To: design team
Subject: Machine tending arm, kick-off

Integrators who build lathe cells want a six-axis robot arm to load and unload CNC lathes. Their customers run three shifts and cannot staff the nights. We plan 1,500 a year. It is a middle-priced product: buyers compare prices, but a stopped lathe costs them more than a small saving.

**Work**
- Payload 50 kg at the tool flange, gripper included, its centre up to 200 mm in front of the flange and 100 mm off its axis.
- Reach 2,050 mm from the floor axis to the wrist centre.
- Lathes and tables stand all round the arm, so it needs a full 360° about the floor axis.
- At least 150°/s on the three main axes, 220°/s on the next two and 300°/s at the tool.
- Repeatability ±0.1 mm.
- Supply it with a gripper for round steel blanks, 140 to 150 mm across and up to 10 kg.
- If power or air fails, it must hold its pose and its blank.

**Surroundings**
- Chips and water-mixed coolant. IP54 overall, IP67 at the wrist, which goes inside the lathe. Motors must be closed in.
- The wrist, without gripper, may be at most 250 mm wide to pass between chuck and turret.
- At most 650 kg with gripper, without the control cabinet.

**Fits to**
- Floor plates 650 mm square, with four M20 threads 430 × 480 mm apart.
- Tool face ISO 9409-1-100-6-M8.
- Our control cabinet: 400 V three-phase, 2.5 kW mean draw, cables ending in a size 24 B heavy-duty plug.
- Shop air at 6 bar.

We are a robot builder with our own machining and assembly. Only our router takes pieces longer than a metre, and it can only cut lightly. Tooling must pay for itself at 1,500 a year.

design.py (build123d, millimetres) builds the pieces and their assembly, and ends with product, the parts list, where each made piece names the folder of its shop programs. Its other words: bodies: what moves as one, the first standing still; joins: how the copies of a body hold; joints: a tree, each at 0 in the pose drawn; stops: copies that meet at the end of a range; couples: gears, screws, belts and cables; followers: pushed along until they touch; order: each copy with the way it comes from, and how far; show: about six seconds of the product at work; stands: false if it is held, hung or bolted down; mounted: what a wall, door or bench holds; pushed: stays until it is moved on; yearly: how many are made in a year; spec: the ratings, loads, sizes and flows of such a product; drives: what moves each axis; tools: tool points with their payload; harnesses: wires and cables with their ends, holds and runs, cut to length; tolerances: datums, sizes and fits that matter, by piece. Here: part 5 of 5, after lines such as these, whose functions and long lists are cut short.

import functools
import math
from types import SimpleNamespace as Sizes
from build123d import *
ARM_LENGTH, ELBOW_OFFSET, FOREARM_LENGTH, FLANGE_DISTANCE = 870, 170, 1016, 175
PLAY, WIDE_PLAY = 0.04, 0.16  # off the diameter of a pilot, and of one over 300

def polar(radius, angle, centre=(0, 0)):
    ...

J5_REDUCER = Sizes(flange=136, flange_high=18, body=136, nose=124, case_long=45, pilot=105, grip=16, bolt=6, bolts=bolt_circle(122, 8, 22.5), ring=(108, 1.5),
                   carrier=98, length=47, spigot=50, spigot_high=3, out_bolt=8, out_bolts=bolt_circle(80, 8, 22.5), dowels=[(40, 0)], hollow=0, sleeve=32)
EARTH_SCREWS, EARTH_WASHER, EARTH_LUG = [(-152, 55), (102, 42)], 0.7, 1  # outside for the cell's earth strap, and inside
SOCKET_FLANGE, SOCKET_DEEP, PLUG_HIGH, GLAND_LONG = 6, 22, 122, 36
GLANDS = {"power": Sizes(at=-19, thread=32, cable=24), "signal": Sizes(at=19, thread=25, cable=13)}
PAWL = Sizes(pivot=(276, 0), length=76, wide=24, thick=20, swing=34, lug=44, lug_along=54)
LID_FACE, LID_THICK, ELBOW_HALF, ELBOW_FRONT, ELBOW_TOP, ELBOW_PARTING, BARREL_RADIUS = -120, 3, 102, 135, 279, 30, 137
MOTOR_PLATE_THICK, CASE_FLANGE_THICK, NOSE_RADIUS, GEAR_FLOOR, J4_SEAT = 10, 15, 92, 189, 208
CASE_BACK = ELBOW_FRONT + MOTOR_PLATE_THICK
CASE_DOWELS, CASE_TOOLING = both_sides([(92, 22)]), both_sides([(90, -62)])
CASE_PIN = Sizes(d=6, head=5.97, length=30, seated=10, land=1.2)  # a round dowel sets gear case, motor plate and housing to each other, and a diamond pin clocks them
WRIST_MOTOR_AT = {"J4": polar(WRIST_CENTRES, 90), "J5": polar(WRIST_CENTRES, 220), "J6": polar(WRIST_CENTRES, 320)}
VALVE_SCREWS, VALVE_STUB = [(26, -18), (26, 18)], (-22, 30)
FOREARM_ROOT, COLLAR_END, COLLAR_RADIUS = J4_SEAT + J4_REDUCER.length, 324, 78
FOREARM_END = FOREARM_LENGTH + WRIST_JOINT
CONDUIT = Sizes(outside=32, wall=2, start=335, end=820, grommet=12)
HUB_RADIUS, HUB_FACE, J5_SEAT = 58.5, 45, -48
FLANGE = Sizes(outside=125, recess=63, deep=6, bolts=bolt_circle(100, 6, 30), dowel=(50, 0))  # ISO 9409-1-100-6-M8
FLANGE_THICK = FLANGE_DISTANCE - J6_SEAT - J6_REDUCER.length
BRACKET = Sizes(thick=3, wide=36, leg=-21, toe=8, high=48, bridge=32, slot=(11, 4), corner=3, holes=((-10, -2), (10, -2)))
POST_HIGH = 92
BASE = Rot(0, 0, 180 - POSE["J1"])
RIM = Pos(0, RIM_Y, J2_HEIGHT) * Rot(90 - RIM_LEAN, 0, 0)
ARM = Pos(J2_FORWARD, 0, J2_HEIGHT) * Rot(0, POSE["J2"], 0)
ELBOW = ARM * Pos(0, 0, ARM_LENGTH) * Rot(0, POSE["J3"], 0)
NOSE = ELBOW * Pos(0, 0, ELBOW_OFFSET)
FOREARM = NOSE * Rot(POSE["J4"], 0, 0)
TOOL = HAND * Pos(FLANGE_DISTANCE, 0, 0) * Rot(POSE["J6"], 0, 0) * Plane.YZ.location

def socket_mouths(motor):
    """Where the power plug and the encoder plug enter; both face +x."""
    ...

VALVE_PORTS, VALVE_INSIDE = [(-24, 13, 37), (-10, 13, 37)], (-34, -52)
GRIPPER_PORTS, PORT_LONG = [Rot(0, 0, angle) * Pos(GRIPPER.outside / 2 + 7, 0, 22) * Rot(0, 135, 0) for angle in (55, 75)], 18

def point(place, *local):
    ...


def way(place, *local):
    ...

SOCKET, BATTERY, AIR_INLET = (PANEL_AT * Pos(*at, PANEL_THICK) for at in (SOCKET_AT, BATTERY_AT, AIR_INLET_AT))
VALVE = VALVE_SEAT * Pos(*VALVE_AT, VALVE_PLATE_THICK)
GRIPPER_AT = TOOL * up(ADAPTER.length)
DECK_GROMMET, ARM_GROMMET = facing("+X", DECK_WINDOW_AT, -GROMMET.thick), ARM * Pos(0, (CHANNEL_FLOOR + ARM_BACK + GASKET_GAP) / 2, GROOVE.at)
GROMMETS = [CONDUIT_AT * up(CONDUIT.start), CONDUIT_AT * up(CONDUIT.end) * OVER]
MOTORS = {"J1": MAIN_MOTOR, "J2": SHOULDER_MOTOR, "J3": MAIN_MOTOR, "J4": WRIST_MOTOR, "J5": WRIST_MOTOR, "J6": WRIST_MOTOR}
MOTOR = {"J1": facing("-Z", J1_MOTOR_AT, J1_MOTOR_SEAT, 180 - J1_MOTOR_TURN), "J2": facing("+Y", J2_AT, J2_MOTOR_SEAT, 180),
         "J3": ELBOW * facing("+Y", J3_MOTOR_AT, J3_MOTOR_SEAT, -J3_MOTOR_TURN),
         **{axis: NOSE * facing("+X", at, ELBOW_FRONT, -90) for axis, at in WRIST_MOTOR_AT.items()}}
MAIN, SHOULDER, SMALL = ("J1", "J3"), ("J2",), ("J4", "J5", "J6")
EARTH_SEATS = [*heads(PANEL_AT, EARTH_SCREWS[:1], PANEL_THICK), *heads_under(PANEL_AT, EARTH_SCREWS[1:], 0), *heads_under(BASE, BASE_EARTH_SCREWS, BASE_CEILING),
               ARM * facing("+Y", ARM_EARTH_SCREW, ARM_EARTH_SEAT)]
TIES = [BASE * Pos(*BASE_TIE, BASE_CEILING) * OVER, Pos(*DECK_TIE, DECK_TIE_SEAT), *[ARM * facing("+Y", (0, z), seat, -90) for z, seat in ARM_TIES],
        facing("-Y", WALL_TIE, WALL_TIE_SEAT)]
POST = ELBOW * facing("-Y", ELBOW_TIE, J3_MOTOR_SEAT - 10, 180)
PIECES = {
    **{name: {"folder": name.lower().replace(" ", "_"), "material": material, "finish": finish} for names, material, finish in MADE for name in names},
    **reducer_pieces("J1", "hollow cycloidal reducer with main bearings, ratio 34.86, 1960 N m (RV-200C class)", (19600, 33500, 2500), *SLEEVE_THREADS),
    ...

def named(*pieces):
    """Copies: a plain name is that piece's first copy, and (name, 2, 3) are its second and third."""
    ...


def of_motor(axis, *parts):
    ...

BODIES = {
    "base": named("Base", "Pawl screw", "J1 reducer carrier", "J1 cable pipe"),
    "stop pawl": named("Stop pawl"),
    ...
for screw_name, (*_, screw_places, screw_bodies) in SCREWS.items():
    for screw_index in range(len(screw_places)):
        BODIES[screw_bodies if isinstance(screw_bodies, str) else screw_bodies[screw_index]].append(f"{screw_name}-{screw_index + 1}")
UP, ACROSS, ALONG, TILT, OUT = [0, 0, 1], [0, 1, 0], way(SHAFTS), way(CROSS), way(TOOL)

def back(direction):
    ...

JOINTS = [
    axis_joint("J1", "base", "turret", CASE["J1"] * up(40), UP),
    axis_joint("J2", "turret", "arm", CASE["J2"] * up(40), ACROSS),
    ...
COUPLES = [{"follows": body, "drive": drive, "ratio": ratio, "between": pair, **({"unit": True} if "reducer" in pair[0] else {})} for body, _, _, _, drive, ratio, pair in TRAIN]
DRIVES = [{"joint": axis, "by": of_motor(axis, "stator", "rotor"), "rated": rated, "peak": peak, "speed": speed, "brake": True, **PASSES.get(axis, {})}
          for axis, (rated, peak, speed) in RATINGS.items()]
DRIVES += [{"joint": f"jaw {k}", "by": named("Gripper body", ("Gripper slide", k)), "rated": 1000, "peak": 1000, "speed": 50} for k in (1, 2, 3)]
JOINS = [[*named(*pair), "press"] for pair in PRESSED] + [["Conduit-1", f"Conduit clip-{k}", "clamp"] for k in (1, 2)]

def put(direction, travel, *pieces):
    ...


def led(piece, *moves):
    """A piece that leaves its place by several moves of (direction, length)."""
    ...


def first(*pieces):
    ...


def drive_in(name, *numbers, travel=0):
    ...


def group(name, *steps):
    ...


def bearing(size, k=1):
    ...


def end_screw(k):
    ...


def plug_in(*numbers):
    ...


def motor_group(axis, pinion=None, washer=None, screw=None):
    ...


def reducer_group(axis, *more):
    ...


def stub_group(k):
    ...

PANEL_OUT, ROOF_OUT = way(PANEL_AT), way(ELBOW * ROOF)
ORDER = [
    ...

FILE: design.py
    # All that is pressed on the J5 tube's front end goes on at the bench; the wrist body then slides over it.
    group("neck sleeve", first("Neck sleeve"), put(ALONG, 40, ("Tube seal", 2)), put(back(ALONG), 40, "Neck O-ring")),
    group("J5 tube", first("J5 drive tube"), *[put(ALONG, 130, piece) for piece in ("@neck sleeve", bearing("6206"), "Bevel shim", "Bevel gear")]),
    stub_group(1), stub_group(2),
    # The nut does not pass the mitre gear, so it goes on first, with thread locker and 100 N m; a mandrel through the J5 seat backs the shaft for its second bearing.
    group("wrist body", first("Wrist body"), put(TILT, 60, "Bearing cartridge"), put(back(TILT), 110, "Cartridge nut"), put(back(TILT), 140, "@stub shaft 1"),
          put(TILT, 70, bearing("6002", 4))),
    group("cartridge 2", first(("Bearing cartridge", 2)), put(back(TILT), 70, "@stub shaft 2"), put(TILT, 70, bearing("6002", 6))),
    group("tilting housing", first("Tilting housing"), plug_in(15, 16), put(TILT, 90, "Cheek seal"), put(TILT, 90, bearing("6809")), put(TILT, 140, "@cartridge 2"), put(TILT, 90, "Idler pin")),
    group("idler", first("Idler gear"), put(TILT, 40, bearing("6902"))),
    reducer_group("J5", put(back(TILT), 40, "Cap dowel"), *[put(TILT, 50, piece) for piece in (("Bevel shim", 2), "Input bevel gear", ("Draw washer", 3))], drive_in("Draw bolt", 3)),
    reducer_group("J6", put(back(OUT), 40, ("Mitre shim", 4)), put(back(OUT), 40, ("Mitre gear", 2)), *end_screw(3)),
    *[motor_group(axis, f"{axis} pinion", ("Pinion washer", k + 1), ("Pinion screw", k + 1)) for k, axis in enumerate(SMALL)],
    # The J4 sleeve is pressed in while the gear case is still open in front, where a tube backs the bearing's inner ring.
    group("forearm", first("Gear case"), put(back(ALONG), 60, "Case dowel", "Case diamond pin"), put(back(ALONG), 90, bearing("6810")), put(back(ALONG), 120, "J4 drive sleeve"),
          plug_in(7), plug_in(12), put(ALONG, 60, "@J4 reducer"), put(back(ALONG), 90, ("Seal washer", *range(1, 9))), drive_in("J4 case bolt"),
          put(ALONG, 60, "Forearm"), drive_in("Forearm bolt", travel=FOREARM_END - FOREARM_ROOT + 50), put(ALONG, 40, "Wrist dowel"), put(ALONG, 850, "@J5 tube"),
          put(back(ALONG), 90, bearing("6806")), put(back(ALONG), 90, "J5 gear"), put(back(ALONG), 900, "J6 drive rod"),
          *[put(ALONG, 60, piece) for piece in (("Rod seal", 2), bearing("6002", 2), "Mitre shim", "Mitre gear")], *end_screw(2),
          *[put(back(ALONG), 60, piece) for piece in ("Rod seal", bearing("6002", 1), "J6 gear")], *end_screw(1),
          put(ALONG, 160, "@wrist body"), led(("Wrist bolt", 1, 2, 3), (ALONG, 60), (TILT, 100)), drive_in("Wrist bolt", 4, 5, 6), plug_in(8), plug_in(13),
          put(back(TILT), 120, "@J5 reducer"), drive_in("J5 case bolt"),
          put(TILT, 240, "@tilting housing"), put(back(TILT), 80, "Wrist cap"), put(back(TILT), 80, ("Cap washer", *range(1, 9))), drive_in("Cap bolt"),
          put(back(TILT), 80, "Foot shim"), put(OUT, 80, ("Foot dowel", 1, 2)), put(OUT, 80, ("Cap washer", *range(9, 13))), drive_in("Cap foot bolt"),
          put(TILT, 90, ("Cheek gear", 1, 2)), put(TILT, 90, "@idler"), put(TILT, 90, ("End washer", 4, 5, 6)), drive_in("End screw", 4, 5, 6),
          put(TILT, 80, "Wrist gasket"), put(TILT, 80, "Wrist lid"), drive_in("Wrist lid screw"),
          put(OUT, 90, "@J6 reducer"), drive_in("J6 case bolt"), put(OUT, 50, "Tool flange"), drive_in("Flange bolt"),
          put(back(ALONG), 60, "Motor plate"), *[put(back(ALONG), 100, f"@{axis} motor") for axis in SMALL], drive_in("Wrist motor bolt")),
    put(back(ACROSS), 150, "Valve plate"), drive_in("Valve plate screw"), put(back(ACROSS), 200, "Valve"), drive_in("Valve screw"),
    put(ALONG, 300, "@forearm"), drive_in("Gear case bolt", 1, 3, 5, 7, travel=60), drive_in("Gear case bolt", 2, 4, 6, 8, travel=60),
    group("panel", first("Connector panel"), put(PANEL_OUT, 80, "Main socket", "Main plug"), drive_in("Socket screw"), put(PANEL_OUT, 40, "Power gland", "Signal gland"),
          put(PANEL_OUT, 220, "Battery box"), drive_in("Battery box screw"), put(PANEL_OUT, 200, "Air inlet"), put(back(PANEL_OUT), 80, "Air inlet nut"),
          put(PANEL_OUT, 220, "Earth washer"), drive_in("Earth screw", 1), put(back(PANEL_OUT), 100, ("Earth washer", 2)), drive_in("Earth screw", 2),
          put(back(PANEL_OUT), 80, ("Board spacer", 1, 2, 3, 4)), put(back(PANEL_OUT), 80, "Encoder board"), drive_in("Board screw")),
    put(PANEL_OUT, 100, "Panel gasket"), put(PANEL_OUT, 150, "@panel"), drive_in("Panel screw"),
    put(back(UP), 60, "Base gasket"), put(back(UP), 60, "Base cover"), drive_in("Base cover screw"),
    put(PANEL_OUT, 240, ("Cell", 1, 2, 3, 4)), put(PANEL_OUT, 200, "Battery lid"), drive_in("Battery lid screw"),
    put([1, 0, 0], 25, "Deck grommet"), put(ACROSS, 150, "Arm grommet"),
    *[led(piece, (UP, 40), ([-1, 0, 0], 250)) for piece in ("Deck gasket", "Deck lid", "Deck frame")], drive_in("Deck lid screw"), put(ACROSS, 80, "Cable guard"), drive_in("Guard screw"),
    put(ACROSS, 150, "Arm gasket"), put(ACROSS, 150, "Arm cover"), drive_in("Arm cover screw"),
    put(way(RIM), 200, "Shoulder gasket"), put(way(RIM), 200, "Shoulder cover"), put(way(RIM), 200, "Shoulder frame"), drive_in("Shoulder cover screw"),
    put(back(ACROSS), 150, "Elbow gasket"), put(back(ACROSS), 150, "Elbow lid"), put(back(ACROSS), 150, "Elbow frame"), drive_in("Elbow lid screw"),
    put(ROOF_OUT, 150, "Motor cover gasket"), put(ROOF_OUT, 150, "Motor cover"), drive_in("Motor cover screw"),
    put(OUT, 40, "Tool dowel"), put(OUT, 60, "Tool adapter"), drive_in("Adapter bolt"),
    put(OUT, 60, "Gripper body", ("Gripper slide", 1, 2, 3)), drive_in("Gripper bolt"),
    put(OUT, 60, ("Jaw", 1, 2, 3)), drive_in("Jaw screw"), put(OUT, 60, ("Finger", 1, 2, 3)), put(OUT, 130, ("Finger sleeve", *range(1, 7))), drive_in("Finger screw"),
    group("conduit", first("Conduit"), put(back(ALONG), 200, ("Conduit clip", 1)), put(ALONG, 200, ("Conduit clip", 2)),
          put(back(ALONG), 40, ("Conduit grommet", 1)), put(ALONG, 40, ("Conduit grommet", 2))),
    put(way(FOREARM), 150, "@conduit"), drive_in("Clip screw"),
]


# ================================================================ wiring where it lies inside
# The controller stands in a cabinet of its own, with the breaker, the fuses, the servo amplifiers, the brake relays and the stop circuit. Through the main socket it gives:
#   400 V three-phase to each motor: J2 14 A, J1 and J3 8 A, J4 to J6 4 A at rated torque, and three times that for under a second, each by one screened cable
#   (U, V, earth, brake + and -, W, as a six-pole M23 has them);
#   24 V to each brake (1 A by a pair of its own; at the wrist 0.4 A, in the motor's cable), and to the gripper's valve (0.05 A) by a two-core cable;
#   5 V, 1.2 A to the encoder board, which feeds each encoder by one screened cable (drain wire, 5 V, battery, 0 V, twisted data pair).
# Four cells give the board 6 V to keep the encoders' counts. Air at 6 bar goes from the inlet to the valve, and by two hoses to the gripper;
# with its coil dead the valve keeps the jaws shut.
# The socket's leading earth contacts are wired to the panel and to the base, and the base to the lower arm; each lug lies on a serrated washer.
# Earth reaches the turret and the elbow by the motors' cables, whose screens are clamped to the socket's frame and in the M23 shells.
# The encoders' screens run through the board to its brass spacers, and so to the panel.
X, Y, Z = (1, 0, 0), (0, 1, 0), (0, 0, 1)
POWER = {"J1": (2.5, 8, 1), "J2": (4, 14, 1), "J3": (2.5, 8, 1), **{axis: (0.75, 4, 0.4) for axis in SMALL}}  # mm2, motor amps, brake amps
HOSE = {"kind": "blue PU hose", "d": 6}


def end(on, by, place, at, out, **more):
    return {"on": on, "by": by, "at": point(place, *at), "out": way(place, *out), **more}


def hold(place, at, along, **more):
    return {"at": point(place, *at), "along": way(place, *along), **more}


def via(place, *spots):
    return [point(place, *spot) for spot in spots]


def lug(k, out):
    return end(f"Earth screw-{k}", "ring M6", EARTH_SEATS[k - 1], (0, 0, EARTH_WASHER), out, row=way(EARTH_SEATS[k - 1]))


def motor_cables(k, axis):
    section, amps, brake = POWER[axis]
    power = [(f"{axis} U", "brown", amps), (f"{axis} V", "black", amps), ("PE", "green-yellow", 0), (f"{axis} brake", "red", brake), ("0V", "blue", brake), (f"{axis} W", "grey", amps)]
    cores = [[net, str(6 * (k - 1) + pin), str(pin), colour, load] for pin, (net, colour, load) in enumerate(power, 1)]
    jackets = {f"6x{section} screened": cores} if axis in SMALL else {f"4x{section} screened": cores[:3] + cores[5:], "2x0.5": cores[3:5]}
    signal = [("SCREEN", "grey", 0), ("VENC", "red", 0.2), ("VBAT", "yellow", 0.001), ("GND", "black", 0.2), (f"D{k}P", "white", 0.02), (f"D{k}N", "green", 0.02)]
    return [*[{"kind": f"{kind} torsion cable", "from": "power", "to": f"{axis} power", "cores": inside} for kind, inside in jackets.items()],
            {"kind": "6x0.25 screened twisted-pair torsion cable", "from": f"board {k}", "to": f"{axis} encoder",
             "cores": [[net, str(pin), str(pin), colour, load] for pin, (net, colour, load) in enumerate(signal, 1)]}]


TRUNK_NETS = [net for pole in "NP" for net in ("+5V", "GND", *(f"D{k}{pole}" for k in range(1, 7)), "SCREEN")]
TRUNK_CORES = {"+5V": ("red", 0.6), "GND": ("black", 0.6), "SCREEN": ("grey", 0)}
BUNDLES = (37, 28, 28, 28, 37)  # across, at each tie bracket
ARM_HARNESS = {
    "name": "Arm", "after": "Valve screw-1",
    "ends": {
        "power": end("Connector panel-1", "heavy-duty 36", SOCKET, (0, 20, -SOCKET_DEEP), back(Z), drawn="Main socket-1", amps=40, mm2=4, fitted_in_place=True),
        "signal": end("Connector panel-1", "heavy-duty 20", SOCKET, (0, -28, -SOCKET_DEEP), back(Z), drawn="Main socket-1", amps=10, fitted_in_place=True),
        **{f"socket earth {k}": end("Main socket-1", "ferrule", SOCKET, (0, y, -SOCKET_DEEP), back(Z)) for k, y in ((1, -48), (2, 48))},
        "panel earth": lug(2, back(X)), "base earth": lug(3, X), "base bond": lug(4, (*polar(1, -100), 0)), "arm earth": lug(5, Y),
        "air in": end("Air inlet-1", "fitting", AIR_INLET, (0, 0, -20), back(Z)),
        "valve air": end("Valve-1", "fitting", VALVE, (VALVE_STUB[0] - 11, VALVE_STUB[1], VALVE_INSIDE[0]), back(X)),
        "valve coil": end("Valve-1", "lead", VALVE, (VALVE_STUB[0] - 11, VALVE_STUB[1], VALVE_INSIDE[1]), back(X)),
        **{f"board {k}": {"board": "Encoder board-1", "ref": f"J{k}", "keyed": "numbered sleeves"} for k in range(1, 8)},
        **{f"{axis} {name}": end(*of_motor(axis, part), plug, MOTOR[axis], mouth, X, row=way(MOTOR[axis]), keyed="numbered sleeves", after="Gear case bolt-1")
           for axis, motor in MOTORS.items() for name, part, plug, mouth in zip(("power", "encoder"), ("brake", "encoder"), (motor.power, motor.signal), socket_mouths(motor))},
    },
    "holds": {
        **{name: hold(place, (0, BRACKET.leg + BRACKET.thick + d / 2, BRACKET.bridge), along, tie=f"Tie bracket-{k}")
           for k, (name, place, d, along) in enumerate(zip(("base", "deck", "arm foot", "arm head", "turret"), TIES, BUNDLES, (back(X), X, X, X, back(X))), 1)},
        "post": hold(POST, (0, BRACKET.leg - BUNDLES[3] / 2, POST_HIGH - 12), Z, tie="Tie post-1"),
        "panel": hold(BASE, (170, 95, 108), back(X)),
        "elbow": hold(ELBOW * Rot(0, 28, 0), (64, -75, -18), X),
        "wrist motors": hold(ELBOW, (50, 5, 30), back(X)),
    },
    "runs": [
        ["power", 131, "panel"], ["signal", 145, "panel"],
        *[[f"board {k}", length, "panel"] for k, length in enumerate((120, 125, 130, 140, 150, 160, 140), 1)],
        ["socket earth 1", 150, *via(BASE, (240, 130, 50)), "panel"], ["socket earth 2", 135, *via(BASE, (240, 125, 135)), "panel"],
        ["panel earth", 180, *via(BASE, (290, 70, 36), (235, 75, 50)), "panel"],
        ["base earth", 185, *via(BASE, (215, 0, 142), (220, 60, 128)), "panel"],
        ["base bond", 190, *via(BASE, (150, 20, 140), (205, 55, 128)), "panel"],
        ["air in", 330, *via(BASE, (235, -135, 125), (215, -60, 135), (215, 50, 135)), "panel"],
        ["panel", 60, "base"],
        ["base", 1080, *via(BASE, (20, 105, 104), (-95, 140, 75), (-165, 65, 50), (-105, -5, 48), (-15, 0, 90), (0, 0, 180)), [0, 0, 320], [-15, -4, 420], "turret"],
        ["turret", 240, [-165, -40, 465], [-185, -100, 450], [-165, -140, 440], "J1 power"],
        ["turret", 240, [-160, -40, 472], [-165, -100, 476], [-125, -138, 476], "J1 encoder"],
        ["turret", 340, [-165, -35, 480], [-165, -90, 525], [-100, -119, 560], "J2 power"],
        ["turret", 390, [-160, -40, 478], [-150, -110, 515], [-50, -160, 555], "J2 encoder"],
        {"via": ["turret", 430, [-160, -30, 450], [-155, -45, 395], [-130, 0, 360], [-122, 80, 365], [-112, 155, 375], "deck"], "cover": "ties"},
        ["deck", 640, [10, 192, 379], [100, 205, 415], [165, 208, 520], *via(ARM, (15, 206, 100)), "arm foot"],
        {"via": ["arm foot", 175, point(ARM_GROMMET), "arm head"], "cover": "ties"},
        ["arm head", 725, *via(ARM, (0, 208, 560), (0, 250, 710), (0, 270, 795), (0, 250, 850), (0, 195, ARM_LENGTH), (0, 70, ARM_LENGTH)), "post"],
        ["arm head", 110, "arm earth"],
        ["post", 84, *via(ELBOW, (15, -60, -24)), "elbow"],
        ["elbow", 212, *via(ELBOW, (88, -65, -38), (88, -52, 5), (60, -47, 22)), "J3 power"],
        ["elbow", 180, *via(ELBOW, (80, -88, -35), (75, -92, 8), (35, -86, 19)), "J3 encoder"],
        ["elbow", 200, *via(ELBOW, (92, -45, -48), (102, -10, -15), (85, 5, 22)), "wrist motors"],
        *[["wrist motors", length, *via(ELBOW, (x + 12, 0.8 * y, 52), (x, y, 78)), f"{axis} {name}"]
          for name, x, lengths in (("power", 5, (175, 95, 95)), ("encoder", -31, (215, 135, 135))) for (axis, (y, _)), length in zip(WRIST_MOTOR_AT.items(), lengths)],
        *[["wrist motors", 350, *via(ELBOW, (-15, -20, 55), (-62, -45, 105), (-62, -55, 160), (-15, y, 186)), name] for name, y in (("valve air", -68), ("valve coil", -56))],
    ],
    "wires": [["PE", "socket earth 1.1", "panel earth.1", "4 mm2 green-yellow"], ["PE", "socket earth 2.1", "base earth.1", "4 mm2 green-yellow"],
              ["PE", "base bond.1", "arm earth.1", "4 mm2 green-yellow flex"]],
    "cables": [
        *[cable for k, axis in enumerate(MOTORS, 1) for cable in motor_cables(k, axis)],
        {"kind": "18x0.25 screened twisted-pair cable", "from": "signal", "to": "board 7",
         "cores": [[net, str(pin), str(pin), *TRUNK_CORES.get(net, ("white", 0.02))] for pin, net in enumerate(TRUNK_NETS, 1)]},
        {"kind": "2x0.25 torsion cable", "from": "signal", "to": "valve coil", "cores": [["valve", "19", "1", "red", 0.05], ["0V", "20", "2", "blue", 0.05]]},
        {**HOSE, "from": "air in", "to": "valve air"},
    ],
}
BATTERY_HARNESS = {
    "name": "Battery", "after": "Board screw-1",
    "ends": {"box": end("Battery box-1", "lead", BATTERY, (38.5, 0, -54), X), "board": {"board": "Encoder board-1", "ref": "J8"}},
    "runs": [["box", 70, "board"]],
    "wires": [["BAT+", "box.1", "board.1", "AWG24 red", 0.01], ["GND", "box.2", "board.2", "AWG24 black", 0.01]],
}
GRIPPER_HARNESS = {
    "name": "Gripper hoses",
    "ends": {**{f"valve {k}": end("Valve-1", "fitting", VALVE, port, Y) for k, port in enumerate(VALVE_PORTS, 1)},
             **{f"gripper {k}": end("Gripper body-1", "fitting", GRIPPER_AT * port, (0, 0, PORT_LONG), Z) for k, port in enumerate(GRIPPER_PORTS, 1)}},
    "holds": {"pair": hold(VALVE, (18, 56, 37), (*polar(1, 10), 0)),
              "in": hold(GROMMETS[0], (0, 0, 4), Z, by="Conduit grommet-1"), "out": hold(GROMMETS[1], (0, 0, 4), back(Z), by="Conduit grommet-2")},
    "runs": [
        ["valve 1", 68, "pair"], ["valve 2", 56, "pair"],
        {"via": ["pair", 1240, *via(NOSE, (170, -155, 55), (235, -145, 0), (310, -115, -70), (322, -80, -125), (304, -40, -177), (262, 20, -196), (236, 110, -135),
                                 (232, 135, 0), (245, 60, 110), (275, -25, 100)), "in"], "cover": "ties"},
        ["in", CONDUIT.end - CONDUIT.start - 5, "out"],
        ["out", 770, [685, -50, 888], [725, -45, 935], [730, -40, 1030], [780, -55, 1110], [850, -85, 1060], [885, -100, 920], "gripper 1"],
        ["out", 785, [682, -60, 892], [718, -58, 940], [722, -55, 1040], [772, -72, 1120], [838, -105, 1065], [870, -125, 925], "gripper 2"],
    ],
    "cables": [{**HOSE, "from": f"valve {k}", "to": f"gripper {k}"} for k in (1, 2)],
}
SUPPLY_HARNESS = {
    "name": "Supply lines",
    "ends": {**{name: end(f"{name.title()} gland-1", "lead", SOCKET, (0, gland.at, PLUG_HIGH + GLAND_LONG), Z) for name, gland in GLANDS.items()},
             "air": end("Air inlet-1", "fitting", AIR_INLET, (0, 0, 22), Z),
             "cabinet": {"by": "open", "at": point(BASE, 300, 1025, 19), "out": way(BASE, *polar(1, -28), 0)}},
    "holds": {"near": hold(BASE, (700, 290, 16), (*polar(1, 68), 0)), "far": hold(BASE, (480, 880, 19), (*polar(1, 124), 0))},
    "runs": [
        ["power", 325, *via(BASE, (600, 180, 40)), "near"],
        ["air", 610, *via(BASE, (410, -125, 110), (570, 40, 45)), "near"],
        ["signal", 830, *via(BASE, (540, 170, 105), (565, 280, 90), (560, 550, 35)), "far"],
        ["near", 660, *via(BASE, (720, 420, 16), (640, 670, 16)), "far"],
        ["far", 235, "cabinet"],
    ],
    "cables": [{"kind": kind, "d": d, "from": name, "to": "cabinet"}
               for name, kind, d in (("power", "black motor cable", GLANDS["power"].cable), ("signal", "black encoder cable", GLANDS["signal"].cable), ("air", "grey PU hose", 6))],
}
HARNESSES = [ARM_HARNESS, BATTERY_HARNESS, GRIPPER_HARNESS, SUPPLY_HARNESS]
# Pin holes and pilots whose positions are gauged: the zone's diameter, then for each its own diameter and a point on its axis.
GAUGED = {"Gear case": (0.03, [(CASE_PIN.d, [CASE_BACK + 5, y, z]) for y, z in CASE_DOWELS]),
          "Motor plate": (0.03, [(CASE_PIN.d, [y, z, MOTOR_PLATE_THICK / 2]) for y, z in CASE_DOWELS]),
          "Elbow housing": (0.03, [(CASE_PIN.d, [ELBOW_FRONT - 5, y, ELBOW_OFFSET + z]) for y, z in CASE_DOWELS]),
          "Wrist cap": (0.02, [(d, [x, J5_SEAT - J5_REDUCER.length - 2, z]) for d, (x, z) in ((J5_REDUCER.spigot, (0, 0)), (8, J5_REDUCER.dowels[0]))]),
          "Tool flange": (0.025, [(FLANGE.recess, [0, 0, FLANGE_THICK - 3]), (8, [*FLANGE.dowel, FLANGE_THICK - 5])]),
          "Tool adapter": (0.025, [(FLANGE.recess - PLAY, [0, 0, -2]), (8, [*FLANGE.dowel, 5])])}
TOLERANCES = {name: {"features": [{"at": at, "d": d, "position": zone} for d, at in rounds]} for name, (zone, rounds) in GAUGED.items()}
product = {
    "name": "Six-axis machine-tending robot, 50 kg, 2050 mm",
    "yearly": 1500,
    "pieces": PIECES,
    "bodies": BODIES,
    "joins": JOINS,
    "joints": JOINTS,
    "stops": [{"joint": "stop pawl", "at": at, "between": named("Stop pawl", "Base")} for at in (0, 2 * PAWL.swing)],
    "followers": [{"joint": "stop pawl", "between": named("Stop pawl", "J1 stop pin"), "pushed": True}],
    "couples": COUPLES,
    "drives": DRIVES,
    "tools": [{"on": "Tool flange-1", "at": point(TOOL), "payload_kg": 50}],
    "harnesses": HARNESSES,
    "tolerances": TOLERANCES,
    "order": ORDER,
    "show": [
        {"move": {"J2": 28, "J3": -32, "J4": -42, "J5": 102, "jaw 1": 5, "jaw 2": 5, "jaw 3": 5}, "seconds": 1.3},
        {"move": {"J2": 38, "J3": -34, "J5": 94}, "seconds": 0.6},
        {"move": {"jaw 1": -5, "jaw 2": -5, "jaw 3": -5}, "seconds": 0.4},
        {"move": {"J1": 100, "J2": 5, "J3": -36, "J4": -42, "J5": 39, "J6": 90}, "seconds": 1.5},
        {"move": {"J1": 115, "J2": 38, "J3": -72, "J4": 45, "J5": -20, "J6": 0}, "seconds": 1.2},
        {"move": {"jaw 1": 5, "jaw 2": 5, "jaw 3": 5}, "seconds": 0.4},
        {"move": {"J1": 0, "J2": 0, "J3": 0, "J4": 0, "J5": 0, "jaw 1": 0, "jaw 2": 0, "jaw 3": 0}, "seconds": 1.6},
    ],
    "stands": False,  # it is bolted down, and works behind a fence whose gate is in the stop circuit
    "mounted": ["Base-1"],
    # 560 kg for the arm, and 7 kg for the tool.
    "spec": {"grams": 567000, "volts": 400, "watts": 2500, "ip": 54, "mates": [["Tool flange-1", "PCD 100"]],
             "loads": [{"on": "Tool flange-1", "newtons": 490, "way": back(UP), "at": point(TOOL)}],
             "flows": [{"of": "air", "bar": 6, "in": point(AIR_INLET, 0, 0, 20), "out": point(AIR_INLET, 0, 0, -18), "bore": 4}]},
}
